A toy maker sells small radio-controlled aircraft to families under several shop brands. Its buyers are beginners who fly indoors and in the garden, and who hit walls, furniture and shins in the first minute. They need a toy quadcopter drone whose rotors are guarded all round at the side. It must recover from hard landings, do a flip, and be repaired at home. The maker lives partly from spares, so a damaged rotor unit must be easy to change.

The craft is flown with the maker's existing 2.4 GHz handset. It takes one removable 3.7 V lithium cell, charged outside the craft with the lead that the maker already packs. It is a cheap product: cost matters in every part, though not above safe flying.

The maker has its own lines for moulded plastics and foams, sheet forming, metal pressing, turning, wood, painting, textiles and electronics assembly. It buys motors, cells, stock sections and fasteners from trade suppliers.

| Need | Target or limit |
|---|---|
| Volume | 50,000 a year |
| Inside of retail box | 380 x 380 x 100 mm |
| Flying mass with cell | 100 g wanted, 140 g at most |
| Mean electrical power | 20 W at 3.7 V |
| Flying time | 6 minutes |
| Full-throttle lift | at least 1.6 times flying weight |
| Running sideways into a flat wall | no moving blade touches it |
| Landing at 1 m/s | 15 N on the craft, no damage |
| Flat fall on a hard floor | 0.5 m, nothing broken |
| Pushing in the cell | 30 N by thumb, no tools |
| Changing a rotor unit | 8 screws at most, no soldering |
| Radio reach | 50 m |
| Toy safety | EN 71-1 and EN 62115 |

**Design reasoning**

**What the numbers ask**

I start with a mass budget of 101 g, of which 16 g is for the guard and body. Four motors take 20 g and the cell 17.5 g, so the body is the part most likely to run over. It does: it ends at 35 g. Floors that close in the gears add 3 g, so I size the drives for 101 - 16 + 35 + 3 = 123 g, or 0.30 N of lift per rotor.

A 15 N landing puts 3.75 N on each of four feet. The 0.5 m fall is the harder case; I estimate 14 N per foot, still to be tested.

**Large slow rotors, in a 340 mm square**

The 20 W limit decides the rotor size. With 138 mm propellers, each disc is 0.015 m². The air speed through it is √(0.30 / (2 x 1.2 x 0.015)) = 2.9 m/s, and the ideal power is 0.9 W per rotor. Small 55 mm propellers straight on the motors would save the gears, but ideal power rises by 138/55 = 2.5 times. At equal efficiency that turns a 15.4 W hover (4.2 A) into 39 W, which breaks the power limit.

The rotor axes stand at ±83 mm. Closed rings of 152 mm bore and 174 mm outside run into each other and make the craft 340 mm square. That leaves 20 mm of packing room on each side in the box.

**A guard that is also the body**

Separate ABS bands are the alternative. One band 19.5 high, 0.9 thick and 163 in diameter holds 9 cm³ and weighs 9.4 g. Four weigh 38 g before anything joins them, and they are hard. One bead-foam hull gives the rings, nose, tail and deck together, and it is soft where it hits.

Our bead foam weighs 150 g/L. I estimate a solid hull at 63 g, which would make the craft 151 g and miss the limit. So the hull is cored from below to a 3 mm skin, with a groove 13.7 deep in each ring and four cross ties to hold the outer lip. A thin formed ABS canopy closes the top. It is cemented round two low plinths.

**Keeping landings out of the foam**

The hull carries no rotor. Four arms run diagonally from a centre frame, just under the rings, to four drive pods. The arms are bought carbon tube, 3 mm square with a 2 mm bore, and the wires run inside.

At 15 N the outermost leg stands 93 mm beyond the arm's support: 3.75 x 93 / 3.61 mm³ = 97 MPa, where pultruded carbon bears 600 or more. A solid 3 mm ABS bar would see 3.75 x 93 / 4.5 = 78 MPa, about twice its yield.

Each arm's tip lies on two ledges in the frame, and its top bears on a roof 13 mm further out. Lift and landings both push the pod up, so the screws carry neither. A small cradle glued on the arm takes two screws, which stop it from pulling out and hold it up when the craft is lifted.

The frame is a square ring beam in glass-filled nylon, 10.5 high, with a gusset at each corner. It leads the arms' bending round the battery and board instead of through them.

**Turning a small motor into a slow rotor**

Hover needs about 4.2 mN m at 3,950 rpm, an estimate that assumes half of the shaft power becomes ideal lift power. Full speed needs about 7.5 mN m. A coreless 8520 motor gives 0.9 mN m rated and 1.3 peak at 36,000 rpm. The ratio must therefore exceed 7.5 / (1.3 x 0.92) = 6.3.

One spur stage of 11 and 75 teeth, module 0.3, gives 6.8:1. The rotor gets 5.6 mN m rated, 8.2 peak and 5,280 rpm. Full throttle lies above the rated torque, so it is for bursts.

The wheel is acetal and the pinion nylon. The rotor shaft is a stainless tube of 1.97 mm in two oiled bronze bushes, 19.8 between centres. Lift goes through the wheel's hub and a nylon washer into the lower bush, which it presses against its shoulder. A pressed-on collar keeps the shaft in when the propeller is off.

**Pods and feet**

The ABS pod housing holds both bushes, the motor and the arm's end, so one moulding sets the 12.9 mm gear centres. Its bush and motor seats are reamed after moulding. The nylon foot below has three legs and half a hoop. Its top ring surrounds the wheel. Gears left open from below would be easy to clean, but a child's finger could reach them too. So the ring is 6.4 deep and ends in a floor 0.8 thick, 0.5 under the wheel's hub. Slots in the floor, 3 wide at most, let out grit and the motor's cooling air. The windows in the pod's deck above are 5 wide and end inside the wheel's teeth. For a thorough cleaning the foot comes off with its two screws.

**Made in moulds, with little else**

At 50,000 craft and 200,000 pods a year, injection moulds pay for the frame, pods, feet, gears, propellers and small plastics. That asks for draft, walls near 1 mm and few slides: one in the pod for the arm's seat, one in the foot for its windows, one in the propeller for its cross screw. Propellers are polypropylene in two hands. The shaft is cut from tube, drilled, ground and knurled. Motors, bushes, arms, cell, plugs, lamps, grommets and 26 tapping screws are bought.

**Cell, board and wires**

A 650 mAh cell holds 0.65 x 3.7 = 2.4 Wh, or 7 minutes at 20 W. It slides in from the rear against a foam pad, and a sprung wall closes behind it. Its keyed plug is the only switch.

The board sits in silicone grommets, to spare the inertial sensor the motors' vibration. Each motor has a resettable 2.6 A fuse, because a blocked one draws 3.7 / 0.62 = 6 A, less what the cell and wires drop. The aerial is a 31 mm wire, a quarter wave at 2.4 GHz. Two motor wires and two lamp wires per arm end in one keyed plug on the board.

**Bench units first, then the craft**

Each pod is built with its arm, foot, motor and propeller, and is also the spare. The arms slide into the frame and take one screw each. The battery holder goes on from below and the board from above. The hull drops over the frame. Two clamp plates hold it, with four screws from below, and the canopy is cemented on before the cell goes in.

**Check against the brief**

- Volume: suited to 50,000 a year; cost not worked out.
- Box: met, 340 x 340 x 85 mm.
- Mass: 100 g missed, at about 123 g; the 140 g limit is met. A 45 g/L bead in the same mould would bring the hull to about 10 g. To reach 100 g the hull must change to it, for about 98 g, still to be weighed; first its softer rings must keep a wall off the blades in a test.
- Power: 20 W on average; to be tested. Left free, the craft would take about 5.7 A, 21 W, so the board's firmware, which isn't in the model yet, must shorten full-throttle bursts to hold the average at 5.4 A. Hovering takes 4.2 A.
- Flying time: 7 minutes on the cell's whole charge, of which 6 minutes take 83 %; to be tested.
- Lift: (5,280 / 3,950)² = 1.8 times the weight, less what the cell and wires drop, which must be worked out; to be tested.
- Wall: not shown. Blade tips turn 69 mm from their axes, inside guards of 87 mm, and below the guards' crest, but whether a hit squeezes a ring by those 18 mm must be worked out and tested.
- Landing at 15 N: arms met at 97 MPa against 600; frame estimated at 28 MPa on four feet, but 4 x 28 = 112 MPa if one takes it all. That is over the 110 of damp nylon, so it needs the thicker corners named below; whole craft to be tested.
- Fall from 0.5 m: to be tested. The frame's corners are estimated at 103 MPa against 110 for damp nylon, too close for an estimate: even this fall may crack them, so they must grow thicker than 1.7 mm. The feet's screw lugs may yield too, as shown below.
- Thumb push: to be tested.
- Rotor unit: to be tested. It takes five screws and one plug, but that plug must also pass the narrow gap between board and frame. If it sticks, the board's corners must be cut back, and the pod sockets, which reach almost to their edge, moved inward first.
- Radio reach: to be tested.
- Handset, charging lead, flip: not shown. The maker must confirm the radio protocol and the BT2.0 plug; the flip needs firmware and a test.
- Toy safety: to be tested. The rings are open above and below, so fingers can reach the blades there. The brief asks for guards at the side only, but the hazard stays open. How hard a blade strikes a finger must be tested before release; if it injures, the rings need grilles. The leaflet in the box must warn of it.

Some weak spots, left to save mass, stay open. A foot is estimated to yield from about 18 N sideways, and from 5.5 N inward at its screw lugs. That is 0.4 of the fall's upright 14 N, which friction on the floor can reach, so the lugs must be made stronger. The pinion's 0.95 bore is stretched 5 % on its 1 mm shaft, so its grip after creep must be tested. The pod plugs run at their 2 A rating at full throttle, and the fuses trip slowly while the board is cold. A blocked motor could then get hot enough to burn, so the board measures each motor's current. Its firmware, also missing from the model, must stop all four when one draws half as much again as its throttle setting needs, for 0.5 s. Even at 6 A that is 6² x 0.62 x 0.5 = 11 J, which warms a 5 g motor by about 5 °C on average. The light winding gets hotter; by how much must be worked out. The motors must start again only from a closed throttle. Whether a hard start trips the cut-off, and how hot repeated tries make a blocked motor, has to be tested. The pod's deck shades part of each lamp.

**Fingers, hot motors and weak parts come before release**

The tests of a blade on a finger and of the motor cut-off hold up the release. So do the frame's corners and the foot's lugs. The model that follows doesn't yet have the lighter bead. That doesn't hold it up, as the craft keeps within 140 g without it.

design.py (build123d, millimetres) builds the pieces and their assembly, and ends with product, the parts list, where each made piece names the folder of its shop programs. Its other words: bodies: what moves as one, the first standing still; joins: how the copies of a body hold; joints: a tree, each at 0 in the pose drawn; couples: gears, screws, belts and cables; cables: drawn only; order: each copy with the way it comes from, and how far; show: about six seconds of the product at work; yearly: how many are made in a year; spec: the ratings, loads, sizes and flows of such a product; drives: what moves each axis; balances: it walks, flies, swims or balances; tolerances: datums, sizes and fits that matter, by piece. Part 1 of 2:

FILE: design.py
"""The nose points to -x."""
import math
from itertools import accumulate

from build123d import *


# Layout
ROTOR_XY = 83                         # rotor shafts and ring centres, from both centre planes
ROTOR_R = ROTOR_XY * math.sqrt(2)
WALL = 0.9                            # ABS mouldings
DRAFT = 0.6
LEAD_IN = 0.3
GLUE_PLAY = 0.1                       # room for the adhesive in glued seats
ARM, ARM_BORE, ARM_LENGTH, ARM_Z = 3, 2, 67.5, 44.5      # stock carbon tube, square inside and out
DECK_Z = 30                           # underside of a pod, top of its foot
FRAME_ROOF = 1.2                      # over the arms
FRAME_Z = ARM_Z + ARM / 2 + FRAME_ROOF      # where the hull lies on the centre frame

# Rotors: name, signs of x and y, hand (1 turns anticlockwise from above), blade angle from +x
ROTORS = [("front left", -1, -1, -1, 139), ("rear left", 1, -1, 1, 42),
          ("rear right", 1, 1, -1, -39), ("front right", -1, 1, 1, 50)]

# Hull; heights from its underside
RING_IN, RING_OUT = 76, 87            # their lower edges are left square, for the skin to fill
CREASE_Z, CREST_Z = 10, 19.5
CREASE_IN, CREASE_OUT = 76.4, 86.5
CREST_IN, CREST_OUT, CREST_ROUND = 80.5, 84, 1.2
WEB_Z, WEB_REACH, WEB_HOLLOW, WEB_ROUND, WEB_WIDTH, WEB_SPAN = 11, 144, 65, 3.5, 72, 316
WEDGE_R, WEDGE_ROOT, WEDGE_WIDTH = 170, 100, 116
WEDGE_BACK = [(169.7, 3), (166, 8.3), (160, 11), (145, 14.3), (125, 16.8), (WEDGE_ROOT, 18)]   # radius, height
NOSE_RIB_AT, NOSE_RIB_SIZE, NOSE_RIB_SLOPE = (-148.5, 10, 10.8), (19.5, 6), 13
TAIL_RIBS = [(167, 0), (163, 27), (163, -27)]                                                  # rear end, side
TAIL_RIB_LENGTH, TAIL_RIB_WIDTH, TAIL_RIB_Z, TAIL_RIB_ROUND = 36, 13, 14.8, 5
SADDLE_FRONT, SADDLE_REAR, SADDLE_WIDTH = -95, 113, 40      # raised deck under the canopy
SADDLE_WAIST, SADDLE_SLOPE = (62, 34), 1                    # half axes of its wide middle
FOAM_DRAFT, CORE_DRAFT = 2, 1
PLINTHS, PLINTH = [(-86, -33), (33, 104)], 3                # they stand in the canopy, which is glued round them
POCKET = (59, 59.2)                   # room over the board and the clamp plates
HULL_FLOOR, FLOOR_GAP = 3, 31         # a corner of floor lies on each arm's socket
HULL_HOLE_D = 2.8                     # tight on the clamp plates' bosses, which stay in when the hull is lifted off
# this foam of 150 g/L is cored from below to a skin
SKIN, GROOVE_Z, KNEE, DECK_OPENING = 3, 13.7, 0.6, 104
GROOVE_TIES, GROOVE_TIE_STEP = 4, 29  # cross walls tie each ring's outer lip to the inner
SEAM_ROOM = (7.4, 37)                 # where two rings meet, their grooves are one
WEDGE_ROOF = [(166.8, 2.1), (164.1, 5.9), (159.1, 8.1), (144.5, 11.3), (124.7, 13.8), (WEDGE_ROOT, 15)]       # radius, height

# Canopy: x, half width, height, fullness of the section (2 is an ellipse); without a half width its rim follows the rings
CANOPY_ROWS = [(-90, None, 3.5, 2.6), (-78, None, 11.3, 3.2), (-67, None, 17, 3.6), (-56, None, 18.4, 4),
               (-44, None, 18.4, 3.7), (-32, None, 18.3, 2.7), (-20, 31, 18.3, 2.2), (-8, 32.8, 18.3, 2.1),
               (4, 33, 18.3, 2.1), (16, 31.8, 18.2, 2.1), (28, 27.8, 18.1, 2.3), (40, None, 18, 3),
               (52, None, 18, 3.6), (64, None, 17.6, 3.7), (75, None, 16.2, 3.6), (86, None, 13.6, 3.3),
               (97, None, 9.2, 3), (103, None, 6.4, 2.8), (109, 10, 3.5, 2.6)]
CANOPY_WALL, CANOPY_DRAFT, CANOPY_END_LEAN, CANOPY_LEDGE = 0.25, 4, 20, 0.2
CANOPY_TABS = [(SADDLE_FRONT + 1, -87, 10), (106, SADDLE_REAR - 1, 17)]     # from x, to x, width

# Propeller; heights from the foot of its hub
PROP_Z, PROP_R, BLADE_Z = 53.5, 69, 11
# radius, leading edge y, trailing edge y, their heights over the blade plane, thickness, camber
BLADE_ROWS = [(5, 4.8, -4.8, 0.9, -1.2, 1.6, 0.1), (16, 5.4, -12, 1.7, -5, 1, 1.1),
              (PROP_R - 3, 6.2, -7.2, 1.2, -2.2, 0.8, 0.8), (PROP_R - 1, 5.4, -6.6, 1.1, -2, 0.8, 0.7),
              (PROP_R, 3.4, -4.8, 0.9, -1.2, 0.8, 0.4)]
BLADE_ROOT = (0, 4.6, -4.6, 0, 0, 1.8, 0)
BLADE_EDGE = 0.5
HUB_D, HUB_FOOT_D, HUB_TOP_D, HUB_HEIGHT = 6.8, 6.2, 5, 13.5
HUB_BORE, HUB_SCREW_Z, HUB_SEAT, HUB_SEAT_D = 2, 3, 3, 2.8      # bore, cross screw and its spot face
HUB_GRIP, HUB_DEPTH = 7, 10.8                                   # the bore runs on past the shaft: the hub seats on the collar
DOG_WIDTH, DOG_HEIGHT, DOG_FLANK, DOG_PLAY = 1.4, 1, 10, 0.05   # the collar's two dogs line the hub up with the cross hole

# Gearing 6.8:1, which holds the motor to its 2 A at full throttle
MODULE, WHEEL_TEETH, PINION_TEETH, SHIFT, PRESSURE_ANGLE = 0.3, 75, 11, 0.35, 20
WHEEL_THINNING, PINION_THINNING, DEDENDUM = 0.07, 0.03, 1.4      # backlash and root clearance outlast 0.1 on the centres
RATIO = WHEEL_TEETH / PINION_TEETH
CENTRES = MODULE * (WHEEL_TEETH + PINION_TEETH) / 2
WHEEL_FACE, WHEEL_RIM_D, WHEEL_HUB_D, WHEEL_HUB, WHEEL_SPOKES, WHEEL_SPOKE = 2, 19.6, 4.6, 4.1, 6, 1.1
WHEEL_WEB, WHEEL_PROUD, WHEEL_ROUND, WHEEL_BORE = 1, 0.1, 0.4, 1.92
PINION_FACE, PINION_BORE, PINION_Z = 3.5, 0.95, 26.3             # the usual tight bore for a 1 mm shaft: it outlasts damp, heat and creep
PINION_BAND, SPINDLE_BAND = [-0.03, 0.03], [-0.04, 0.025]        # limits of the moulded bores that are pressed on: the pinion's, and the wheel's and collar's

# Motor, coreless 8520
MOTOR_D, MOTOR_LENGTH, MOTOR_SHAFT_D, MOTOR_SHAFT_OUT, MOTOR_SHAFT_IN = 8.5, 20, 1, 4.7, 3

# Rotor shaft, a ground tube, and its bearings
SHAFT_D, SHAFT_BORE, SHAFT_LENGTH, SHAFT_CHAMFER, KNURL_LENGTH, CROSS_HOLE_D = 1.97, 1.4, 35, 0.1, 3.6, 1.25
BUSH_BORE, BUSH_D, BUSH_LENGTH, BUSH_CHAMFER = 2, 4.02, 2, 0.1   # sintered bush 2 x 4 r7 x 2, sold sized and oiled
BUSH_SEAT_D, SEAT_LEAD_IN, BUSH_PROUD = 4, 0.2, 0.1              # reamed; 0.5% of strain, which ABS bears for good
BUSH_SEAT = BUSH_LENGTH - BUSH_PROUD               # pressed home on its shoulder, a bush keeps washer and collar off the housing
WASHER = (2.2, 5, 0.3)                             # nylon washer M2
COLLAR_BORE, COLLAR_D, END_PLAY = 1.92, 4.6, 0.2   # pressed on: it keeps the spindle in when the propeller is off

# Pod housing; origin on the rotor axis at the deck's underside, +x along the arm
POD_D, POD_TAIL_D, DECK = 26.4, 17.2, 1
POD_WINDOW_D, POD_HUB_D, POD_SPOKE = 18, 8, 2.2
SPOKE_RIBS, SPOKE_RIB = 3, 3.5                     # a tapered rib over each leg of the foot, and its height at the bearing tube
SPIGOT, SPIGOT_PLAY = 0.6, 0.1                     # pilot for the foot
TUBE_D, TUBE_BORE, TUBE_TOP = 6.2, 3.7, 21
MOTOR_TUBE_D, MOTOR_TUBE_TOP, PINION_HOLE_D = 10.7, 22, 5.6
MOTOR_BORE, DRILL_POINT = 8.5, 118                 # reamed: it guides the can
MOTOR_GRIP_D, MOTOR_GRIP_TOP = 8.4, 5              # the seat's foot stays as drilled, and grips the can even when it is hot
LOOP_WIDTH, LOOP_SPAN, LOOP_Z, LOOP_ROUND, LOOP_ROOT = 5.6, 14.8, 19.5, 1.8, 5.15      # a loop each side of the tube's top, over a slot in the deck
LOOP_EYE = (3.2, 1)
VENT_WIDTH, VENT_DEPTH, VENT_TOP = 3.6, 3.4, 3.8
SOCKET_ROOT = (16.2, 3.7, 10.3, MOTOR_TUBE_TOP - 0.4)      # x, half width, underside, top
SOCKET_END = (36, 2.6, 11.9, 17.1)
ARM_END, ARM_SEAT = 26, 3.06                       # where the arm stops in the socket, and the seat's width there
TROUGH_FROM, TROUGH_TO, TROUGH_WIDTH, TROUGH_Z = 18.2, 25, (4.8, 4.2), 12      # wire trough
GROOVE_WIDTH, NOTCH_Z = 3, 21
LED_X = 20.8                                       # the lamp looks down
LUG_AT, LUG_D = (8.8, 10.1), 2.8                   # screws of the foot

# Cage foot
FOOT_WALL, FOOT_RING, FOOT_HOOP, OUTER_LEG, FOOT_ROUND = 1.2, 6.4, 3, 4, 1.5
FOOT_FLOOR, FOOT_SLOTS, FOOT_SLOT_R, FOOT_SLOT, AIR_SLOT = 0.8, 8, 7.75, (6.5, 3), (4, 2)      # the floor keeps fingers off the gears
SIDE_LEG_ROOT, SIDE_LEG_TIP = 5, 2.8

# Arm root
ARM_START = ROTOR_R - ARM_END - ARM_LENGTH         # radius at which the arms begin
ROOT_START, ROOT_END, ROOT_WIDTH, ROOT_FLOOR, ROOT_EAR = 30.5, 37, 5.3, 1.8, 4
ROOT_SCREW_R, ROOT_SCREW_SIDE = 33.3, 4.4

# Centre frame: a square ring beam with an arm's socket at each corner; origin where the hull lies on it
FRAME_WALL, FRAME_DEPTH, BOSS_D = 0.8, 5.5, 3.2
BEAM_SPAN, BEAM, BEAM_HEIGHT, BEAM_CORNER = 42, 1.1, 5, 1.7
GUSSET_END, GUSSET_SLOT = 35, 2                    # a gusset braces each corner on its socket's roof, in a slot of the hull's floor
CHANNEL_WALL, CHANNEL_PLAY = 1.1, 0.06
CHANNEL_WIDTH = ARM + 2 * (CHANNEL_PLAY + CHANNEL_WALL)
ROOF_START, WIRE_SLIT = 27, 1.2                    # inside this radius the arm lies on two ledges, with a slit between them
BAY_ROOF, BAY_MOUTH = 6.5, 1.4                     # width of the flat roof over the cell, and its lead-in
RIB, BRACKET, RIB_HEIGHT = 0.9, 2, 2.6
POST_D, POST_TOP, POST_CORE, HOLDER_BOSS = 4.4, -1.4, 2.4, 3.2
STOP_LENGTH, STOP_DEPTH = 2.4, 3.5                 # one socket's wall runs on down, as the stop of the battery's catch
LEAD_COMB, LEAD_SLOT = (7, 2), 1.25

# Clamp plates
CLAMP_END_D, CLAMP_WIDTH, CLAMP_THICK, CLAMP_BOSS, FOAM_SQUEEZE = 5.6, 2, 1, 4.6, 0.4
CLAMP_Z = HULL_FLOOR - FOAM_SQUEEZE

# Battery, pouch cell 852540 with its protection, and its holder
CELL = (42, 25, 8.5)
BAY_WIDTH, BAY_HEIGHT = 25.8, 9.5                  # room for a cell that has swollen by a tenth
PAD, PAD_SQUEEZE = (4, 10, 6), 1.2                 # foam at the front stop takes up cells 41 to 43.5 long
HOLDER_FRONT, HOLDER_STRAP, HOLDER_LEDGE, HOLDER_CURB, HOLDER_FLARE = (14, 7.5), 3.2, 3, 4, (2, 1.2)
HOLDER_SCREWS, TOWER_D, TOWER_PILOT, TOWER_FLOOR = [(-9.5, 15.6), (9.5, -15.6)], 5, 0.8, 1.2
TONGUE, TONGUE_ROOT, TONGUE_HEIGHT, TONGUE_SLIT = 2.1, -5.5, 9.2, 1      # the rear of one wall is the sprung catch
CATCH, CATCH_UNDERCUT, CATCH_LAND, CATCH_RAMP, CATCH_TAB = 2.6, 0.2, 0.7, 4.2, 7

# Control board, its plugs and the lamps
BOARD, BOARD_CORNER = (36, 32, 0.8), 5.5
GROMMET_BORE, GROMMET_D, GROMMET_FLANGE, GROMMET_SQUEEZE = 2.8, 5.4, 1, 0.2      # silicone grommet for a 4 mm hole
BOARD_Z = FRAME_Z + POST_TOP + GROMMET_FLANGE - GROMMET_SQUEEZE
BOARD_SPIGOT = BOARD[2] + 2 * (GROMMET_FLANGE - GROMMET_SQUEEZE)       # the screw's head seats on it, and so sets the squeeze
BOARD_SCREWS, BOARD_HOLE_D = [(15, 0), (0, 13), (-15, 0), (0, -13)], 4
SOCKET_XY = (8.9, 12.6)                            # middle of each pod socket's row of pins
PH_BODY, PH_PITCH, PH_WAYS, PH_OFFSET, PH_PIN, PH_HOLE_D = (9.9, 4.5, 6), 2, 4, 0.55, 0.5, 0.75   # JST PH, B4B-PH-K
PH_MOUTH, PH_HEAD, PH_KEY, PH_TAIL = (8.9, 3.5, 5), 2, 3, 3.4
MOTOR_WIRE, LAMP_WIRE, BATTERY_WIRE = 0.9, 0.55, 1.3           # FEP wires AWG 24, 30 and 20
LEAD_PADS, LEAD_HOLE_D = [(15.2, 7.9), (15.2, 4.5)], 1.2      # battery plus and minus
AERIAL_PAD, AERIAL_HOLE_D, AERIAL_LENGTH = (-16.2, -6.5), 0.7, 31
POWER_BODY, POWER_MOUTH, POWER_GRIP = (4, 6.6, 5.6), (2.8, 5.4, 4.4), 4.5      # BT2.0 plug and socket, sizes estimated
POWER_AT = (30, 6.2, 42)                           # the socket hangs on the board's lead
LED_D, LED_FLANGE, LED_LENGTH, LED_PITCH, LED_LEAD = 3, (3.8, 1), 5.2, 2.54, 1.6                 # T-1 lamp

# Tapping screws: diameter, length, head diameter, head height
FRAME_SCREW, HULL_SCREW = (1.4, 5, 2.7, 1.15), (1.4, 10, 2.7, 1.15)
FOOT_SCREW, HUB_SCREW = (1.2, 4, 2.3, 1), (1.2, 6, 2.3, 1)
BOARD_SCREW, BOARD_SCREW_FLANGE = (1.4, 4, 2.7, 1.15), (4.2, 0.3)
PILOTS = {1.4: 1.15, 1.2: 1}
SCREW_PLAY = 0.2

# Heights up the rotor shaft, and under the frame
BUSH_Z = (DECK_Z - SPIGOT - BUSH_PROUD, DECK_Z + TUBE_TOP + BUSH_PROUD - BUSH_LENGTH)
WASHER_Z = BUSH_Z[0] - WASHER[2]
WHEEL_Z = WASHER_Z - WHEEL_HUB                     # also the lower end of the shaft
COLLAR_Z = BUSH_Z[1] + BUSH_LENGTH + END_PLAY
COLLAR_LENGTH = PROP_Z - COLLAR_Z
CROSS_HOLE_Z = PROP_Z + HUB_SCREW_Z - WHEEL_Z
MOTOR_Z = DECK_Z + DECK
ROOT_Z = ARM_Z - ARM / 2 - ROOT_FLOOR
CELL_Z = FRAME_Z - FRAME_DEPTH - BAY_HEIGHT
HOLDER_Z = CELL_Z - WALL
TOWER_SEAT_Z = FRAME_Z - FRAME_DEPTH - TOWER_PILOT - TOWER_FLOOR
STOP_X = -CELL[0] / 2 - PAD[0] + PAD_SQUEEZE       # face of the bay's front stop

UP = (Align.CENTER, Align.CENTER, Align.MIN)
DOWN = (Align.CENTER, Align.CENTER, Align.MAX)
RING_CENTRES = [(sx * ROTOR_XY, sy * ROTOR_XY) for _, sx, sy, _, _ in ROTORS]
ARM_ANGLES = [math.degrees(math.atan2(y, x)) for x, y in RING_CENTRES]
PODS = [Location((x, y, 0), (0, 0, a + 180)) for (x, y), a in zip(RING_CENTRES, ARM_ANGLES)]       # +x runs along the arm to the centre
ROOT_HOLES = [(ROOT_SCREW_R, side * ROOT_SCREW_SIDE) for side in (1, -1)]
SOCKET_SCREWS = [tuple((Rot(0, 0, a) * Pos(x, y)).position)[:2] for a in ARM_ANGLES for x, y in ROOT_HOLES]
ROOT_SCREWS = [(x, y) for x, y in SOCKET_SCREWS if abs(x) > abs(y)]      # into the frame
HULL_SCREWS = [(x, y) for x, y in SOCKET_SCREWS if abs(x) < abs(y)]      # through root and frame into the clamp plates
CLAMP_X, CLAMP_Y = map(abs, HULL_SCREWS[0])
LUGS = [(LUG_AT[0], side * LUG_AT[1]) for side in (1, -1)]
SOCKETS = [Location((sx * SOCKET_XY[0], sy * SOCKET_XY[1], 0), (0, 0, 0 if sy > 0 else 180)) for _, sx, sy, _, _ in ROTORS]
PH_PINS = [((way - (PH_WAYS - 1) / 2) * PH_PITCH, 0) for way in range(PH_WAYS)]


def lean(height, angle=DRAFT):
    """How far a drafted wall moves in over its height."""
    return height * math.tan(math.radians(angle))


def profile(points, rounds=(), plane=Plane.XZ):
    """A closed outline on an upright plane; rounds lists (corner, radius)."""
    with BuildSketch(plane) as outline:
        with BuildLine():
            Polyline(*points, close=True)
        make_face()
        for corner, radius in rounds:
            fillet(outline.vertices().sort_by_distance((*corner, 0))[0], radius)
    return outline.sketch


def beam_outline(grow=0, corner=0):
    """The inside of the frame's ring beam, a square with cut corners; grown on its sides and at its corners."""
    half = BEAM_SPAN / 2 + grow
    with BuildSketch() as ring:
        Rectangle(2 * half, 2 * half)
        chamfer(ring.vertices(), 2 * half - (ROOF_START + corner) * math.sqrt(2))
    return ring.sketch


# ---------------------------------------------------------------- hull and canopy

def hull_ring():
    with BuildPart() as ring:
        crest = [(CREST_OUT, CREST_Z), (CREST_IN, CREST_Z)]
        revolve(profile([(RING_OUT, 0), (CREASE_OUT, CREASE_Z), *crest,
                         (CREASE_IN, CREASE_Z), (RING_IN, 0)], [(corner, CREST_ROUND) for corner in crest]), Axis.Z)
    return ring.part


def hull_webs():
    """What fills the room between the rings: side webs, nose and tail wedges, and the middle."""
    with BuildPart() as hollow:
        edge = (WEB_HOLLOW + lean(WEB_Z + 0.2, FOAM_DRAFT), WEB_Z + 0.2)
        revolve(profile([(0, 0), (WEB_HOLLOW, 0), edge, (edge[0] + 2 * WEB_ROUND, edge[1]), (0, 2 * WEB_Z)], [(edge, WEB_ROUND)]), Axis.Z)
    with BuildPart() as wedges:
        with BuildSketch(Plane.XZ):
            with BuildLine():
                Spline((WEDGE_R, 0), *WEDGE_BACK)
                Polyline(WEDGE_BACK[-1], (WEDGE_ROOT, 0), (WEDGE_R, 0))
            make_face()
        revolve(axis=Axis.Z.reverse())
        Box(3 * WEDGE_R, WEDGE_WIDTH, CREST_Z, align=UP, mode=Mode.INTERSECT)
    with BuildPart() as webs:
        Box(WEB_WIDTH, WEB_SPAN, WEB_Z, align=UP)
        with Locations(*[Location((0, side * (WEB_REACH + WEB_HOLLOW), 0), (0, 0, side * 90)) for side in (1, -1)]):
            add(hollow.part, mode=Mode.SUBTRACT)
        Box(2 * WEDGE_ROOT + 2, 2 * SADDLE_WAIST[0], CREASE_Z + 0.5, align=UP)
        add(wedges.part)
        with Locations(*TAIL_RIBS):
            add(tail_rib())
        with Locations(*RING_CENTRES):
            Cylinder((RING_IN + RING_OUT) / 2 - 0.5, CREST_Z, align=UP, mode=Mode.SUBTRACT)
    return webs.part


def hull_saddle():
    """The raised deck that carries the canopy; here the rings' inner walls rise upright to the crest."""
    with BuildPart() as saddle:
        with BuildSketch(Plane.XY.offset(CREASE_Z)):
            with Locations(((SADDLE_FRONT + SADDLE_REAR) / 2, 0)):
                Rectangle(SADDLE_REAR - SADDLE_FRONT + 1, SADDLE_WIDTH)
        extrude(amount=CREST_Z - CREASE_Z, taper=FOAM_DRAFT)
        for height, spread in ((CREASE_Z, SADDLE_SLOPE), (CREST_Z, 0)):
            with BuildSketch(Plane.XY.offset(height)):
                Ellipse(SADDLE_WAIST[0] + spread, SADDLE_WAIST[1] + spread)
        loft()
        with Locations(*[(x, y, CREASE_Z) for x, y in RING_CENTRES]):
            Cone(CREASE_IN, CREASE_IN + lean(CREST_Z - CREASE_Z, FOAM_DRAFT), CREST_Z - CREASE_Z, align=UP, mode=Mode.SUBTRACT)
    return saddle.part


def nose_rib():
    with BuildPart() as rib:
        with BuildSketch():
            Ellipse(*NOSE_RIB_SIZE)
            split(bisect_by=Plane.XZ)
        revolve(axis=Axis.X)
    return rib.part


def tail_rib(inset=0):
    """One rib of the tail, or with an inset the room under its skin."""
    with BuildPart() as rib:
        with BuildSketch(Plane.XY.offset(1)):
            with Locations((-TAIL_RIB_LENGTH / 2, 0)):
                SlotOverall(TAIL_RIB_LENGTH - 2 * inset, TAIL_RIB_WIDTH - 2 * inset)
        extrude(amount=TAIL_RIB_Z - inset - 1, taper=FOAM_DRAFT)
        fillet(rib.edges().group_by(Axis.Z)[-1], TAIL_RIB_ROUND - inset)
    return rib.part


def ducts(low, high):
    """Four cones on the rotor axes, each end given as (radius, height)."""
    with BuildPart() as cones:
        with Locations(*[(x, y, low[1]) for x, y in RING_CENTRES]):
            Cone(low[0], high[0], high[1] - low[1], align=UP)
    return cones.part


def deck_room():
    """The room under the canopy's deck and plinths; near the middle it runs right through."""
    low, top = -1, CREST_Z + PLINTH + 1
    spans = [(SADDLE_FRONT + SKIN, SADDLE_REAR - SKIN, CREST_Z - SKIN), (PLINTHS[0][0] + SKIN, PLINTHS[1][1] - SKIN, CREST_Z + PLINTH - SKIN),
             (-DECK_OPENING / 2, DECK_OPENING / 2, top)]
    with BuildPart() as room:
        for start, end, height in spans:
            with BuildSketch(Plane.XY.offset(low)):
                with Locations(((start + end) / 2, 0)):
                    Rectangle(end - start, POCKET[1])
            extrude(amount=height - low, taper=CORE_DRAFT)
        add(ducts((RING_IN + SKIN, low - 1), (RING_IN + SKIN + lean(top - low + 2, FOAM_DRAFT), top + 1)), mode=Mode.SUBTRACT)
    return room.part


def hull_coring():
    """The room under the skin: a groove in each ring, and hollows under webs, wedges and deck."""
    low, knee, roof = -1, CREASE_Z - KNEE, WEDGE_ROOF[-1][1]
    with BuildPart() as groove:
        top = CREASE_OUT - SKIN + (CREST_OUT - CREASE_OUT) * (GROOVE_Z - knee) / (CREST_Z - CREASE_Z)
        revolve(profile([(RING_IN, low), (RING_OUT - SKIN, low), (CREASE_OUT - SKIN, knee), (top, GROOVE_Z), (RING_IN, GROOVE_Z)]), Axis.Z)
        with BuildSketch(Plane.XY.offset(GROOVE_Z)):
            with PolarLocations(ROTOR_XY, GROOVE_TIES, 180 - GROOVE_TIE_STEP * (GROOVE_TIES - 1) / 2, GROOVE_TIE_STEP * GROOVE_TIES):
                Rectangle(2 * (RING_OUT - RING_IN), SKIN + 2 * lean(GROOVE_Z, CORE_DRAFT))
        extrude(amount=low - GROOVE_Z, taper=CORE_DRAFT, mode=Mode.SUBTRACT)
    with BuildPart() as duct:
        revolve(profile([(0, low - 1), (RING_IN + SKIN, low - 1), (CREASE_IN + SKIN, knee), (CREST_IN + SKIN, CREST_Z - KNEE),
                         (0, CREST_Z)]), Axis.Z)
    with BuildPart() as coring:
        revolve(profile([(0, low), (WEDGE_R - SKIN, low), *WEDGE_ROOF, (0, roof)]), Axis.Z.reverse())
        with BuildSketch(Plane.XY.offset(low - 1)):
            near, half = POCKET[0] / 4, WEDGE_WIDTH / 2
            Polygon((near, -near), (half, -half), (WEDGE_R, -half), (WEDGE_R, half), (half, half), (near, near), align=None)
            mirror(about=Plane.YZ)
        extrude(amount=CREST_Z, dir=(0, 0, 1), taper=FOAM_DRAFT, mode=Mode.INTERSECT)
        with BuildSketch(Plane.XY.offset(low)):
            Rectangle(WEB_WIDTH, WEB_SPAN)
            with GridLocations(0, 2 * (WEB_REACH + WEB_HOLLOW), 1, 2):
                Circle(WEB_HOLLOW + SKIN, mode=Mode.SUBTRACT)
        extrude(amount=WEB_Z - SKIN - low, taper=FOAM_DRAFT)
        with BuildSketch(Plane.XY.offset(low)):
            with GridLocations(0, 2 * ROTOR_XY, 1, 2):
                Rectangle(*SEAM_ROOM)
        extrude(amount=GROOVE_Z - low, taper=FOAM_DRAFT)
        with Locations(*TAIL_RIBS):
            add(tail_rib(SKIN))
        with Locations(*PODS):
            add(groove.part)
            add(duct.part, mode=Mode.SUBTRACT)
        add(deck_room())
        # The corners of the floor stay, with the walls that carry them
        with BuildSketch(Plane.XY.offset(low - 1)):
            Rectangle(POCKET[0], POCKET[1] + 2 * SKIN)
        extrude(amount=2 * CREST_Z, taper=-CORE_DRAFT, mode=Mode.SUBTRACT)
        with BuildSketch(Plane.XY.offset(low)):
            Rectangle(FLOOR_GAP, POCKET[1] + 2 * SKIN + 2)
            Rectangle(POCKET[0] + 2, FLOOR_GAP)
        extrude(amount=WEB_Z - SKIN - low, taper=FOAM_DRAFT)
        # Room for the frame's ring beam, which locates the hull, and for its gussets
        extrude(beam_outline(BEAM + LEAD_IN, BEAM_CORNER + LEAD_IN), amount=HULL_FLOOR, taper=FOAM_DRAFT)
        with BuildSketch(), PolarLocations(ROOF_START, 4, 45):
            Rectangle(GUSSET_END + LEAD_IN - ROOF_START, GUSSET_SLOT, align=(Align.MIN, Align.CENTER))
        extrude(amount=HULL_FLOOR, taper=FOAM_DRAFT)
    return coring.part


def hull_pocket():
    """The room over the floor, open to the top."""
    top = CREST_Z + PLINTH + 1
    with BuildPart() as pocket:
        with BuildSketch(Plane.XY.offset(HULL_FLOOR)):
            Rectangle(POCKET[0] + 2 * lean(HULL_FLOOR + 2, CORE_DRAFT), POCKET[1])
        extrude(amount=top - HULL_FLOOR, taper=-CORE_DRAFT)
        wall = CREASE_IN + lean(CREST_Z - CREASE_Z, FOAM_DRAFT) + SKIN
        add(ducts((wall + lean(CREST_Z, CORE_DRAFT), 0), (wall - lean(top + 1 - CREST_Z, CORE_DRAFT), top + 1)), mode=Mode.SUBTRACT)
    return pocket.part


def hull_plinths():
    with BuildPart() as plinths:
        with Locations((0, 0, CREST_Z)):
            add(canopy_dome(CANOPY_WALL + GLUE_PLAY))
        with BuildSketch(Plane.XY.offset(CREST_Z - 1)):
            for start, end in PLINTHS:
                with Locations(((start + end) / 2, 0)):
                    Rectangle(end - start, POCKET[1])
        extrude(amount=PLINTH + 1, taper=FOAM_DRAFT, mode=Mode.INTERSECT)
    return plinths.part


def make_hull():
    with BuildPart() as hull:
        add(hull_webs())
        with Locations(*PODS):
            add(hull_ring())
        add(hull_saddle())
        add(hull_plinths())
        x, y, z = NOSE_RIB_AT
        with Locations(*[Location((x, side * y, z), (0, -NOSE_RIB_SLOPE, 0)) for side in (1, -1)]):
            add(nose_rib(), rotation=(90, 0, 0))
        add(hull_coring(), mode=Mode.SUBTRACT)
        add(hull_pocket(), mode=Mode.SUBTRACT)
        with Locations(*HULL_SCREWS):
            Cone(HULL_HOLE_D / 2, HULL_HOLE_D / 2 + lean(HULL_FLOOR, FOAM_DRAFT), HULL_FLOOR, align=UP, mode=Mode.SUBTRACT)
    return hull.part


def canopy_section(x, half, height, fullness, tilt, skirt):
    """An arch across the canopy, with drafted sides that may run on below the rim."""
    fine = []
    for k in range(361):
        cos, sin = math.cos(math.radians(k / 2)), abs(math.sin(math.radians(k / 2)))
        reach = (abs(cos) ** fullness + sin ** fullness) ** (-1 / fullness)
        fine.append(((half - lean(height * reach * sin, CANOPY_DRAFT)) * reach * cos, height * reach * sin))
    run = [0, *accumulate(map(math.dist, fine, fine[1:]))]
    points = [min(zip(run, fine), key=lambda spot: abs(spot[0] - run[-1] * k / 14))[1] for k in range(15)]
    feet = [(side * (half + lean(skirt, CANOPY_DRAFT)), -skirt) for side in (-1, 1) if skirt]
    with BuildSketch(Plane((x, 0, 0), x_dir=(0, 1, 0), z_dir=(1, 0, -lean(1, tilt)))) as arch:
        with BuildLine():
            add(Edge.make_spline([Vector(p) for p in points], parameters=list(range(15))))
            Polyline(points[-1], *feet, points[0])
        make_face()
    return arch.sketch


def canopy_dome(wall=0, skirt=0):
    """The canopy's outer shape, or with a wall the room inside it."""
    rim, sections = CREASE_IN + lean(CREST_Z - CREASE_Z, FOAM_DRAFT) + CANOPY_LEDGE, []
    rows = [(x, half or ROTOR_XY - math.sqrt(rim ** 2 - (ROTOR_XY - abs(x)) ** 2), *rest) for x, half, *rest in CANOPY_ROWS]
    for k, (x, half, height, fullness) in enumerate(rows):
        before, after = rows[max(k - 1, 0)], rows[min(k + 1, len(rows) - 1)]
        across, up = (math.hypot(1, (after[i] - before[i]) / (after[0] - before[0])) for i in (1, 2))
        end = (k == 0) - (k == len(rows) - 1)
        sections.append(canopy_section(x + end * wall, half - wall * across, height - wall * (up if not end else 0.9), fullness, end * CANOPY_END_LEAN, skirt))
    with BuildPart() as dome:
        loft(sections)
    return dome.part


def canopy_tabs():
    with BuildSketch() as tabs:
        for start, end, width in CANOPY_TABS:
            with Locations(((start + end) / 2, 0)):
                RectangleRounded(end - start, width, 1.5)
    return tabs.sketch


def make_canopy():
    with BuildPart() as canopy:
        add(canopy_dome())
        extrude(canopy_tabs(), amount=CANOPY_WALL)
        add(canopy_dome(CANOPY_WALL), mode=Mode.SUBTRACT)
    return canopy.part


# ---------------------------------------------------------------- propellers

def blade_stations(hand):
    """From tip to tip: x, the two edges as (y, z) with the lower y first, thickness and camber."""
    stations = []
    for side, rows in ((-1, BLADE_ROWS[::-1]), (1, [BLADE_ROOT, *BLADE_ROWS])):
        for r, lead_y, trail_y, lead_z, trail_z, thick, camber in rows:
            edges = sorted([(side * hand * lead_y, BLADE_Z + lead_z), (side * hand * trail_y, BLADE_Z + trail_z)])
            stations.append((side * r, *edges, thick, camber))
    return stations


def blade_section(x, left, right, thick, camber):
    middle = Vector((left[0] + right[0]) / 2, (left[1] + right[1]) / 2 + camber)
    land, belly = Vector(0, BLADE_EDGE / 2), Vector(0, thick / 2)
    left, right = Vector(left), Vector(right)
    with BuildSketch(Plane.YZ.offset(x)) as section:
        with BuildLine():
            Spline(left - land, middle - belly, right - land)
            Line(right - land, right + land)
            Spline(right + land, middle + belly, left + land)
            Line(left + land, left - land)
        make_face()
    return section.sketch


def dog_section(play=0):
    """The collar's dogs, and with play the notch for them in the hub's foot; they lie square to the cross screw."""
    foot, top = DOG_WIDTH / 2 + play, DOG_HEIGHT + play
    tip = foot - lean(top, DOG_FLANK)
    return profile([(-foot, 0), (foot, 0), (tip, top), (-tip, top)], plane=Plane.YZ)


def propeller(hand):
    bore = HUB_BORE / 2
    with BuildPart() as prop:
        loft([blade_section(*station) for station in blade_stations(hand)], ruled=True)
        crown = (HUB_TOP_D / 2, HUB_HEIGHT)
        revolve(profile([(0, 0), (HUB_FOOT_D / 2, 0), (HUB_D / 2, BLADE_Z), crown, (0, HUB_HEIGHT)], [(crown, 1)]), Axis.Z)
        revolve(profile([(0, 0), (bore + LEAD_IN, 0), (bore, LEAD_IN), (bore, HUB_GRIP), (bore - lean(HUB_DEPTH - HUB_GRIP, 1), HUB_DEPTH), (0, HUB_DEPTH)]),
                Axis.Z, mode=Mode.SUBTRACT)
        extrude(dog_section(DOG_PLAY), amount=HUB_D, both=True, mode=Mode.SUBTRACT)
        # Cross screw: spot face and pilot hole
        with BuildSketch(Plane.XZ.offset(-HUB_SEAT)):
            with Locations((0, HUB_SCREW_Z)):
                Circle(HUB_SEAT_D / 2)
        extrude(amount=-1, mode=Mode.SUBTRACT)
        with BuildSketch(Plane.XZ):
            with Locations((0, HUB_SCREW_Z)):
                Circle(PILOTS[HUB_SCREW[0]] / 2)
        extrude(amount=HUB_D, both=True, mode=Mode.SUBTRACT)
    return prop.part


def make_propeller_cw():
    return propeller(-1)


def make_propeller_ccw():
    return propeller(1)


# ---------------------------------------------------------------- drive pod

def pod_outline(inset=0):
    """The drop shape round wheel and pinion."""
    big, small = POD_D / 2 - inset, POD_TAIL_D / 2 - inset
    sin = (big - small) / CENTRES
    cos = math.sqrt(1 - sin * sin)
    a, b = (big * sin, big * cos), (CENTRES + small * sin, small * cos)
    with BuildSketch() as drop:
        with BuildLine():
            ThreePointArc(a, (-big, 0), (a[0], -a[1]))
            Line((a[0], -a[1]), (b[0], -b[1]))
            ThreePointArc((b[0], -b[1]), (CENTRES + small, 0), b)
            Line(b, a)
        make_face()
    return drop.sketch


def socket_section(x, half, low, high):
    top = half - lean(high - low, 1)
    return profile([(-half, low), (half, low), (top, high), (-top, high)], plane=Plane.YZ.offset(x))


def arm_seat():
    """The square seat of the arm with its lead-in, and the way for the wires behind it."""
    mouth, depth = Plane(origin=(SOCKET_END[0], 0, ARM_Z - DECK_Z), x_dir=(0, 1, 0), z_dir=(-1, 0, 0)), SOCKET_END[0] - ARM_END
    with BuildPart() as seat:
        with BuildSketch(mouth):
            Rectangle(ARM_SEAT + 2 * lean(depth), ARM_SEAT + 2 * lean(depth))
        extrude(amount=depth, taper=DRAFT)
        with BuildSketch(mouth):
            Rectangle(ARM + 2 * LEAD_IN, ARM + 2 * LEAD_IN)
        extrude(amount=2 * LEAD_IN, taper=45)
        with BuildSketch(mouth):
            Rectangle(ARM_BORE + LEAD_IN, ARM_BORE + LEAD_IN)
        extrude(amount=SOCKET_END[0] - TROUGH_TO + 0.1)
    return seat.part


def loop_outline(grow=0):
    with BuildSketch() as loops:
        with Locations((CENTRES, 0)):
            RectangleRounded(LOOP_WIDTH + 2 * grow, LOOP_SPAN + 2 * grow, LOOP_ROUND + grow)
    return loops.sketch


def pod_vents():
    """The room under the two loops, down through the deck, and the cooling windows at the motor tube's foot."""
    with BuildPart() as vents:
        extrude(loop_outline(lean(MOTOR_TUBE_TOP) + 0.05), amount=LOOP_Z, taper=DRAFT)
        with Locations((CENTRES, 0)):
            Cone(LOOP_ROOT, LOOP_ROOT + lean(LOOP_Z), LOOP_Z, align=UP, mode=Mode.SUBTRACT)
        with BuildSketch():
            with Locations(*[(CENTRES, side * MOTOR_TUBE_D / 2) for side in (1, -1)]):
                Rectangle(VENT_WIDTH, VENT_DEPTH)
        extrude(amount=VENT_TOP, taper=1)
    return vents.part


def spoke_rib():
    """Along +x. It leads a leg's landing load from the deck's rim into the bearing tube."""
    start, end = TUBE_D / 2 - LEAD_IN, (POD_D - FOOT_WALL) / 2
    with BuildPart() as rib:
        with BuildSketch(Plane.XY.offset(DECK)):
            Rectangle(POD_D, WALL + 2 * lean(SPOKE_RIB))
        extrude(amount=SPOKE_RIB, taper=DRAFT)
        extrude(profile([(start, DECK), (end, DECK), (start, DECK + SPOKE_RIB)]), amount=WALL, both=True, mode=Mode.INTERSECT)
    return rib.part


def make_pod_housing():
    seat, bore, lamp = BUSH_SEAT_D / 2, TUBE_BORE / 2, (LED_D + GLUE_PLAY) / 2
    with BuildPart() as pod:
        # Deck: a four-spoked wheel over the gear, with the pilot for the foot
        with BuildSketch():
            add(pod_outline())
            with Locations(*LUGS):
                Circle(LUG_D / 2)
        extrude(amount=DECK)
        with BuildSketch():
            Circle(POD_D / 2 - FOOT_WALL - SPIGOT_PLAY)
            Circle(POD_D / 2 - FOOT_WALL - SPIGOT_PLAY - 1, mode=Mode.SUBTRACT)
            with Locations((CENTRES, 0)):
                Circle(POD_TAIL_D / 2, mode=Mode.SUBTRACT)
            Circle(TUBE_D / 2)
        extrude(amount=-SPIGOT, taper=10)
        with BuildSketch():
            Circle(POD_WINDOW_D / 2)
            Circle(POD_HUB_D / 2, mode=Mode.SUBTRACT)
            Rectangle(POD_D, POD_SPOKE, mode=Mode.SUBTRACT)
            Rectangle(POD_SPOKE, POD_D, mode=Mode.SUBTRACT)
            with Locations((CENTRES, 0)):
                Circle(MOTOR_TUBE_D / 2 + 0.4, mode=Mode.SUBTRACT)
            fillet(vertices(), 0.6)
        extrude(amount=DECK, mode=Mode.SUBTRACT)
        with PolarLocations(0, SPOKE_RIBS, 90, 90 * SPOKE_RIBS):
            add(spoke_rib())
        # Bearing tube, motor tube with its loops, the rib between them, and the arm's socket
        Cone(TUBE_D / 2, TUBE_D / 2 - lean(TUBE_TOP), TUBE_TOP, align=UP)
        with Locations((CENTRES, 0)):
            Cone(MOTOR_TUBE_D / 2, MOTOR_TUBE_D / 2 - lean(MOTOR_TUBE_TOP), MOTOR_TUBE_TOP, align=UP)
        extrude(loop_outline(lean(MOTOR_TUBE_TOP)), amount=MOTOR_TUBE_TOP, taper=DRAFT)
        add(pod_vents(), mode=Mode.SUBTRACT)
        with BuildSketch(Plane.XY.offset(LOOP_Z)):
            with Locations(*[(CENTRES, side * (LOOP_SPAN - LOOP_EYE[1] - 2 * WALL) / 2) for side in (1, -1)]):
                SlotOverall(*LOOP_EYE)
        extrude(amount=MOTOR_TUBE_TOP - LOOP_Z, mode=Mode.SUBTRACT)
        with BuildSketch(Plane.XY.offset(DECK)):
            with Locations((CENTRES / 2, 0)):
                Rectangle(CENTRES, WALL + 2 * lean(TUBE_TOP))
        extrude(amount=TUBE_TOP - DECK - 1, taper=DRAFT)
        loft([socket_section(*SOCKET_ROOT), socket_section(*SOCKET_END)])
        # Seats of the two bushes
        low, high = BUSH_SEAT - SPIGOT, TUBE_TOP - BUSH_SEAT
        revolve(profile([(0, -SPIGOT), (seat + SEAT_LEAD_IN, -SPIGOT), (seat, SEAT_LEAD_IN - SPIGOT), (seat, low), (bore - lean(high - low), low),
                         (bore, high), (seat, high), (seat, TUBE_TOP - SEAT_LEAD_IN), (seat + SEAT_LEAD_IN, TUBE_TOP), (0, TUBE_TOP)]), Axis.Z, mode=Mode.SUBTRACT)
        # Seat of the 8520 motor, whose edge stands in the drill's cone, and the hole that its pinion passes
        can, grip, hole = MOTOR_BORE / 2, MOTOR_GRIP_D / 2, PINION_HOLE_D / 2
        cone = [(r, DECK + lean(r - MOTOR_D / 2 + LEAD_IN, 90 - DRILL_POINT / 2)) for r in (hole, grip)]
        step = [(grip, MOTOR_GRIP_TOP), (can, MOTOR_GRIP_TOP + LEAD_IN)]
        revolve(profile([(0, -SPIGOT), (hole, -SPIGOT), *cone, *step, (can, MOTOR_TUBE_TOP - SEAT_LEAD_IN), (can + SEAT_LEAD_IN, MOTOR_TUBE_TOP),
                         (0, MOTOR_TUBE_TOP)], plane=Plane.XZ.shift_origin((CENTRES, 0, 0))), Axis((CENTRES, 0, 0), (0, 0, 1)), mode=Mode.SUBTRACT)
        # Wire notch, wire trough with the lamp's seat, and the groove that cores the socket's back
        with BuildSketch(Plane.XY.offset(NOTCH_Z)):
            with Locations(((CENTRES + TROUGH_TO) / 2, 0)):
                Rectangle(TROUGH_TO - CENTRES - 2, GROOVE_WIDTH)
        extrude(amount=3, taper=-3, mode=Mode.SUBTRACT)
        with BuildSketch(Plane.XY.offset(TROUGH_Z)):
            root, tip = (width / 2 for width in TROUGH_WIDTH)
            Polygon((TROUGH_FROM, -root), (TROUGH_TO, -tip), (TROUGH_TO, tip), (TROUGH_FROM, root), align=None)
            fillet(vertices(), 0.6)
        extrude(amount=MOTOR_TUBE_TOP - TROUGH_Z, taper=-DRAFT, mode=Mode.SUBTRACT)
        with BuildSketch(Plane.XY.offset(SOCKET_END[3] + 0.2)):
            with Locations(((TROUGH_FROM + SOCKET_END[0]) / 2 + 2, 0)):
                Rectangle(SOCKET_END[0] - TROUGH_FROM, GROOVE_WIDTH)
        extrude(amount=5, taper=-3, mode=Mode.SUBTRACT)
        with Locations((LED_X, 0, TROUGH_Z)):
            Cylinder(lamp, TROUGH_Z - SOCKET_ROOT[2], align=DOWN, mode=Mode.SUBTRACT)
            Cone(lamp, lamp + LEAD_IN / 2, LEAD_IN, align=DOWN, mode=Mode.SUBTRACT)
        add(arm_seat(), mode=Mode.SUBTRACT)
        with Locations(*LUGS):
            Cylinder((FOOT_SCREW[0] + SCREW_PLAY) / 2, DECK, align=UP, mode=Mode.SUBTRACT)
    return pod.part


def foot_windows():
    """The two openings between the legs; they widen outward, the way their slide leaves."""
    top, bottom = -FOOT_RING, FOOT_HOOP - DECK_Z
    with BuildPart() as windows:
        with BuildSketch(Plane.YZ):
            with Locations(*[(side * (OUTER_LEG + POD_D) / 2, (top + bottom) / 2) for side in (1, -1)]):
                RectangleRounded(POD_D, top - bottom - 0.4, FOOT_ROUND)
        extrude(amount=-POD_D, taper=-DRAFT)
        corners = [(-SIDE_LEG_ROOT / 2, top + 0.1), (-SIDE_LEG_TIP / 2, bottom - 0.1)]
        extrude(profile([*corners, (-POD_D, bottom - 1), (-POD_D, top + 1)], [(corner, FOOT_ROUND) for corner in corners]),
                amount=POD_D, both=True, mode=Mode.INTERSECT)
    return windows.part


def make_cage_foot():
    inside, depth = POD_D / 2 - FOOT_WALL - lean(DECK_Z), DECK_Z - FOOT_RING
    with BuildPart() as foot:
        extrude(pod_outline(), amount=-DECK_Z, taper=DRAFT)
        # The gears' room is cored from above, and the room between the legs from below; a floor stays between them
        extrude(pod_outline(FOOT_WALL), amount=FOOT_FLOOR - FOOT_RING, taper=DRAFT, mode=Mode.SUBTRACT)
        with Locations((0, 0, -DECK_Z)):
            Cone(inside, inside - lean(depth), depth, align=UP, mode=Mode.SUBTRACT)
        # Under the top ring only the outer half stays
        corner = (SIDE_LEG_ROOT / 2, -FOOT_RING)
        extrude(profile([corner, (POD_D, -FOOT_RING), (POD_D, -DECK_Z), (SIDE_LEG_TIP / 2, -DECK_Z)], [(corner, FOOT_ROUND)]),
                amount=POD_D, both=True, mode=Mode.SUBTRACT)
        add(foot_windows(), mode=Mode.SUBTRACT)
        # Slots in the floor let out grit, and the air from the motor's cooling windows
        with BuildSketch(Plane.XY.offset(-FOOT_RING)):
            with PolarLocations(FOOT_SLOT_R, FOOT_SLOTS, 180 / FOOT_SLOTS):
                SlotOverall(*FOOT_SLOT)
            with Locations(*[(CENTRES, side * MOTOR_TUBE_D / 2) for side in (1, -1)]):
                SlotOverall(*AIR_SLOT)
        extrude(amount=FOOT_FLOOR, mode=Mode.SUBTRACT)
        with Locations(*LUGS):
            Cylinder(LUG_D / 2, FOOT_RING, align=DOWN)
            Cylinder(PILOTS[FOOT_SCREW[0]] / 2, FOOT_RING, align=DOWN, mode=Mode.SUBTRACT)
    return foot.part


def make_arm_root():
    """A cradle with two ears, glued on the arm; origin under it on the craft's axis, +x out along the arm."""
    slot, half, cheek = (ARM + GLUE_PLAY) / 2, ROOT_WIDTH / 2, ARM - 2 * CHANNEL_PLAY
    with BuildPart() as root:
        with BuildSketch():
            with Locations((ROOT_SCREW_R, 0)):
                SlotCenterToCenter(2 * ROOT_SCREW_SIDE, ROOT_EAR, rotation=90)
            with Locations((ROOT_START, 0)):
                Rectangle(ROOT_END - ROOT_START, ROOT_WIDTH, align=(Align.MIN, Align.CENTER))
            with Locations(*ROOT_HOLES):
                Circle((FRAME_SCREW[0] + SCREW_PLAY) / 2, mode=Mode.SUBTRACT)
        extrude(amount=ROOT_FLOOR)
        for side in (1, -1):
            section = [(slot, 0), (half, 0), (half, cheek), (slot + SEAT_LEAD_IN, cheek), (slot, cheek - LEAD_IN)]
            extrude(profile([(side * y, ROOT_FLOOR + z) for y, z in section], plane=Plane.YZ.offset(ROOT_START)), amount=ROOT_END - ROOT_START, dir=(1, 0, 0))
    return root.part


def gear_outline(teeth, shift, thinning, phase=0):
    """Involute spur teeth; at phase 0 a tooth points along +x."""
    alpha = math.radians(PRESSURE_ANGLE)
    pitch = MODULE * teeth / 2
    base, tip, root = pitch * math.cos(alpha), pitch + MODULE * (1 + shift), pitch - MODULE * (DEDENDUM - shift)
    thick = MODULE * (math.pi / 2 + 2 * shift * math.tan(alpha)) - thinning
    start = max(base, root)

    def flank(radius, middle, side):
        roll = math.acos(min(base / radius, 1))
        turn = middle + side * (thick / (2 * pitch) + math.tan(alpha) - alpha - math.tan(roll) + roll)
        return radius * math.cos(turn), radius * math.sin(turn)

    middle, following = (2 * math.pi * (phase + k) / teeth for k in (0, 1))
    with BuildLine() as tooth:
        for side in (-1, 1):
            ThreePointArc(*[flank(radius, middle, side) for radius in (start, (start + tip) / 2, tip)])
            if root < base:
                Line(flank(root, middle, side), flank(base, middle, side))
        Line(flank(tip, middle, -1), flank(tip, middle, 1))
        Line(flank(root, middle, 1), flank(root, following, -1))
    with BuildSketch() as gear:
        add(Face(Wire([edge.rotate(Axis.Z, 360 * k / teeth) for k in range(teeth) for edge in tooth.edges()])))
    return gear.sketch


def wheel_windows():
    with BuildSketch() as windows:
        Circle(WHEEL_RIM_D / 2 - 0.2)
        Circle(WHEEL_HUB_D / 2 + 0.3, mode=Mode.SUBTRACT)
        with PolarLocations(WHEEL_RIM_D / 4, WHEEL_SPOKES):
            Rectangle(WHEEL_RIM_D / 2, WHEEL_SPOKE, mode=Mode.SUBTRACT)
        fillet(windows.vertices(), WHEEL_ROUND)
    return windows.sketch


def make_gear_wheel():
    top = WHEEL_HUB - WHEEL_PROUD           # the hub stands proud, and bears on the thrust washer
    bore = WHEEL_BORE / 2
    with BuildPart() as wheel:
        with BuildSketch(Plane.XY.offset(top)):
            add(gear_outline(WHEEL_TEETH, -SHIFT, WHEEL_THINNING, 0.5))
            Circle(WHEEL_RIM_D / 2, mode=Mode.SUBTRACT)
        extrude(amount=-WHEEL_FACE)
        with BuildSketch(Plane.XY.offset(top - WHEEL_FACE)):
            Circle(WHEEL_RIM_D / 2 + WHEEL_ROUND)
            Circle(WHEEL_HUB_D / 2 - WHEEL_ROUND, mode=Mode.SUBTRACT)
            add(wheel_windows(), mode=Mode.SUBTRACT)
        extrude(amount=WHEEL_WEB)
        revolve(profile([(bore, 0.2), (bore + 0.2, 0), (WHEEL_HUB_D / 2 - 0.2, 0), (WHEEL_HUB_D / 2, top - WHEEL_FACE), (WHEEL_HUB_D / 2 - 0.1, WHEEL_HUB),
                         (bore, WHEEL_HUB)]), Axis.Z)
    return wheel.part


def make_pinion():
    with BuildPart() as pinion:
        extrude(gear_outline(PINION_TEETH, SHIFT, PINION_THINNING, 0.5), amount=PINION_FACE)
        bore = PINION_BORE / 2
        revolve(profile([(0, 0), (bore, 0), (bore, PINION_FACE - LEAD_IN), (bore + LEAD_IN / 2, PINION_FACE), (0, PINION_FACE)]), Axis.Z, mode=Mode.SUBTRACT)
    return pinion.part


def make_rotor_shaft():
    # The knurl at its lower end, which drives the wheel, is drawn plain
    with BuildPart() as shaft:
        Cylinder(SHAFT_D / 2, SHAFT_LENGTH, align=UP)
        chamfer(shaft.edges().filter_by(GeomType.CIRCLE), SHAFT_CHAMFER)
        Cylinder(SHAFT_BORE / 2, SHAFT_LENGTH, align=UP, mode=Mode.SUBTRACT)
        with Locations((0, 0, CROSS_HOLE_Z)):
            Cylinder(CROSS_HOLE_D / 2, 2 * SHAFT_D, rotation=(90, 0, 0), mode=Mode.SUBTRACT)
    return shaft.part

def make_collar():
    bore = COLLAR_BORE / 2
    with BuildPart() as collar:
        extrude(Pos(0, 0, COLLAR_LENGTH) * dog_section(), amount=COLLAR_D, both=True)
        Cylinder(COLLAR_D / 2, COLLAR_LENGTH + DOG_HEIGHT, align=UP, mode=Mode.INTERSECT)
        Cylinder(COLLAR_D / 2, COLLAR_LENGTH, align=UP)
        revolve(profile([(0, 0), (bore + SEAT_LEAD_IN, 0), (bore, SEAT_LEAD_IN), (bore, COLLAR_LENGTH), (HUB_BORE / 2 + LEAD_IN, COLLAR_LENGTH),
                         (HUB_BORE / 2 + LEAD_IN, COLLAR_LENGTH + DOG_HEIGHT), (0, COLLAR_LENGTH + DOG_HEIGHT)]), Axis.Z, mode=Mode.SUBTRACT)
    return collar.part


# ---------------------------------------------------------------- centre frame, clamp plate, battery holder

def socket_outline():
    """Plan of an arm's socket from the roof's start outward, along +x."""
    with BuildSketch() as plan:
        with Locations((ROOF_START, 0)):
            Rectangle(ROOT_START - ROOF_START, CHANNEL_WIDTH, align=(Align.MIN, Align.CENTER))
        neck, boss, mouth = CHANNEL_WIDTH / 2, ROOT_SCREW_SIDE + BOSS_D / 2 - 0.4, ROOT_WIDTH / 2 + CHANNEL_PLAY + FRAME_WALL
        edge = [(ROOF_START + BEAM_CORNER, neck), (ROOT_SCREW_R - 1, boss), (ROOT_END - boss + mouth, boss), (ROOT_END, mouth)]
        Polygon(*[(x, -y) for x, y in edge], *edge[::-1], align=None)
        with Locations(*ROOT_HOLES):
            Circle(BOSS_D / 2)
    return plan.sketch


def socket_room():
    """The room under a socket's roof: the arm's channel, and the wider one for its root."""
    with BuildPart() as room:
        with BuildSketch(Plane.XY.offset(-FRAME_ROOF)):
            with Locations((ROOF_START, 0)):
                Rectangle(ROOT_END, ARM + 2 * CHANNEL_PLAY, align=(Align.MIN, Align.CENTER))
            with Locations((ROOT_START, 0)):
                Rectangle(ROOT_END, ROOT_WIDTH + 2 * CHANNEL_PLAY, align=(Align.MIN, Align.CENTER))
        extrude(amount=-FRAME_DEPTH, taper=-DRAFT)
        with Locations((ROOT_START, 0, -FRAME_ROOF - ARM)):
            Box(ROOT_END, ROOT_END, FRAME_DEPTH, align=(Align.MIN, Align.CENTER, Align.MAX))
    return room.part


def arm_socket():
    """Along +x. A landing presses the arm's root against the roof and its tip on the ledges, so that no screw feels it."""
    ledge, slot, tip = -FRAME_ROOF - ARM, ARM / 2 + CHANNEL_PLAY, ARM_START - LEAD_IN
    with BuildPart() as socket:
        extrude(socket_outline(), amount=-FRAME_DEPTH, taper=-DRAFT)
        side = [(tip, -FRAME_DEPTH), (ROOF_START, -FRAME_DEPTH), (ROOF_START, 0), (ROOF_START - 1, 0), (tip, ledge + ARM / 2)]
        extrude(profile(side), amount=CHANNEL_WIDTH / 2, both=True)
        seat = [(tip, ledge), (ROOF_START - 1, ledge), (ROOF_START, ledge - LEAD_IN), (ROOF_START, 0), (tip, 0)]
        extrude(profile(seat), amount=slot, both=True, mode=Mode.SUBTRACT)
        with Locations((tip, 0, 0)):
            Box(ROOF_START - tip, WIRE_SLIT, FRAME_DEPTH, align=(Align.MIN, Align.CENTER, Align.MAX), mode=Mode.SUBTRACT)
    return socket.part


def corner_gusset():
    """Along +x. It leads an arm's bending from the socket into the upper half of the ring beam."""
    start, wall = ROOF_START + BEAM_CORNER / 2, ROOF_START + BEAM_CORNER
    with BuildPart() as gusset:
        with BuildSketch(), Locations((ROOF_START, 0)):
            Rectangle(ROOT_END - ROOF_START, BEAM, align=(Align.MIN, Align.CENTER))
        extrude(amount=BEAM_HEIGHT, taper=DRAFT)
        extrude(profile([(start, 0), (GUSSET_END, 0), (wall, BEAM_HEIGHT), (start, BEAM_HEIGHT)]), amount=BEAM, both=True, mode=Mode.INTERSECT)
    return gusset.part


def make_centre_frame():
    floor, rear = Plane.XY.offset(-FRAME_DEPTH), BEAM_SPAN / 2 + BEAM
    with BuildPart() as frame:
        # The ring beam carries the arms' bending from corner to corner
        with BuildSketch(floor):
            add(beam_outline(BEAM, BEAM_CORNER))
            add(beam_outline(), mode=Mode.SUBTRACT)
        extrude(amount=FRAME_DEPTH + BEAM_HEIGHT, taper=DRAFT)
        with PolarLocations(0, 4, 45):
            add(arm_socket())
            add(socket_room(), mode=Mode.SUBTRACT)
            add(corner_gusset())
        # The bay's flat roof with its lead-in, and the ribs that carry posts and bosses
        with BuildSketch(floor):
            Rectangle(BEAM_SPAN + BEAM, BAY_ROOF)
        extrude(amount=FRAME_WALL)
        lip = [(rear - 0.5, -FRAME_DEPTH), (rear, -FRAME_DEPTH), (rear + BAY_MOUTH, 1 - FRAME_DEPTH), (rear + BAY_MOUTH, 1.6 - FRAME_DEPTH), (rear - 0.5, 2 - FRAME_DEPTH)]
        extrude(profile(lip), amount=BAY_WIDTH / 2, both=True)
        with BuildSketch(floor):
            Rectangle(BEAM_SPAN + BEAM, RIB)
            for x, y in [*HOLDER_SCREWS, *[(x, y) for x, y in BOARD_SCREWS if y]]:
                end = math.copysign((BEAM_SPAN + BEAM) / 2, y)
                with Locations((x, (y + end) / 2)):
                    Rectangle(BRACKET, abs(end - y))
        extrude(amount=RIB_HEIGHT, taper=DRAFT)
        # Posts of the board, cored from below; their spigots pass through its grommets
        with Locations(*[(x, y, -FRAME_DEPTH) for x, y in BOARD_SCREWS]):
            Cone(POST_D / 2 + lean(FRAME_DEPTH + POST_TOP), POST_D / 2, FRAME_DEPTH + POST_TOP, align=UP)
            Cylinder(POST_D / 2 - FRAME_WALL, POST_CORE, align=UP, mode=Mode.SUBTRACT)
        with BuildSketch(Plane.XY.offset(POST_TOP)):
            with Locations(*BOARD_SCREWS):
                Circle(GROMMET_BORE / 2)
        extrude(amount=BOARD_SPIGOT)
        chamfer(frame.edges().filter_by(GeomType.CIRCLE).group_by(Axis.Z)[-1], SEAT_LEAD_IN)
        # Bosses of the battery holder, whose ends locate its towers, and the stop of its catch
        with Locations(*[(x, y, -FRAME_DEPTH) for x, y in HOLDER_SCREWS]):
            Cone(BOSS_D / 2, BOSS_D / 2 - lean(HOLDER_BOSS), HOLDER_BOSS, align=UP)
            Cone(BOSS_D / 2 - SEAT_LEAD_IN, BOSS_D / 2, TOWER_PILOT, align=DOWN)
        with BuildSketch(floor.rotated((0, 0, 45))):
            with Locations((ROOT_START - LEAD_IN, -CHANNEL_WIDTH / 2)):
                Rectangle(STOP_LENGTH, CHANNEL_WALL - 0.1, align=(Align.MAX, Align.MIN))
        extrude(amount=-STOP_DEPTH, taper=DRAFT)
        # A comb on the rear beam grips the battery lead
        with BuildSketch(Plane.XY.offset(BEAM_HEIGHT)):
            with Locations((rear - BEAM / 2, POWER_AT[1])):
                Rectangle(BEAM - 2 * lean(FRAME_DEPTH + BEAM_HEIGHT), LEAD_COMB[0])
            with Locations(*[(rear, y) for _, y in LEAD_PADS]):
                Rectangle(4 * BEAM, LEAD_SLOT, mode=Mode.SUBTRACT)
        extrude(amount=LEAD_COMB[1])
        with BuildSketch():
            with Locations(*BOARD_SCREWS, *HOLDER_SCREWS, *ROOT_SCREWS):
                Circle(PILOTS[FRAME_SCREW[0]] / 2)
            with Locations(*HULL_SCREWS):
                Circle((HULL_SCREW[0] + SCREW_PLAY) / 2)
        extrude(amount=2 * FRAME_DEPTH, both=True, mode=Mode.SUBTRACT)
    return frame.part


def make_clamp_plate():
    """Origin between the feet of its bosses, which stand on the centre frame; the plate squeezes the foam."""
    with BuildPart() as plate:
        with BuildSketch(Plane.XY.offset(CLAMP_Z)):
            Rectangle(2 * CLAMP_X, CLAMP_WIDTH)
            with GridLocations(2 * CLAMP_X, 0, 2, 1):
                Circle(CLAMP_END_D / 2)
        extrude(amount=CLAMP_THICK)
        with BuildSketch(Plane.XY.offset(CLAMP_Z)):
            with GridLocations(2 * CLAMP_X, 0, 2, 1):
                Circle(BOSS_D / 2)
        extrude(amount=-CLAMP_Z, taper=1)
        with GridLocations(2 * CLAMP_X, 0, 2, 1):
            with Locations((0, 0, CLAMP_Z)):
                Cylinder(BOSS_D / 2, CLAMP_BOSS - CLAMP_Z, align=UP)
            Cylinder(PILOTS[HULL_SCREW[0]] / 2, CLAMP_BOSS, align=UP, mode=Mode.SUBTRACT)
    return plate.part


def tower_well():
    depth = TOWER_SEAT_Z - HOLDER_Z
    with BuildPart() as well:
        Cone(TOWER_D / 2 - WALL + lean(depth), TOWER_D / 2 - WALL, depth, align=UP)
    return well.part
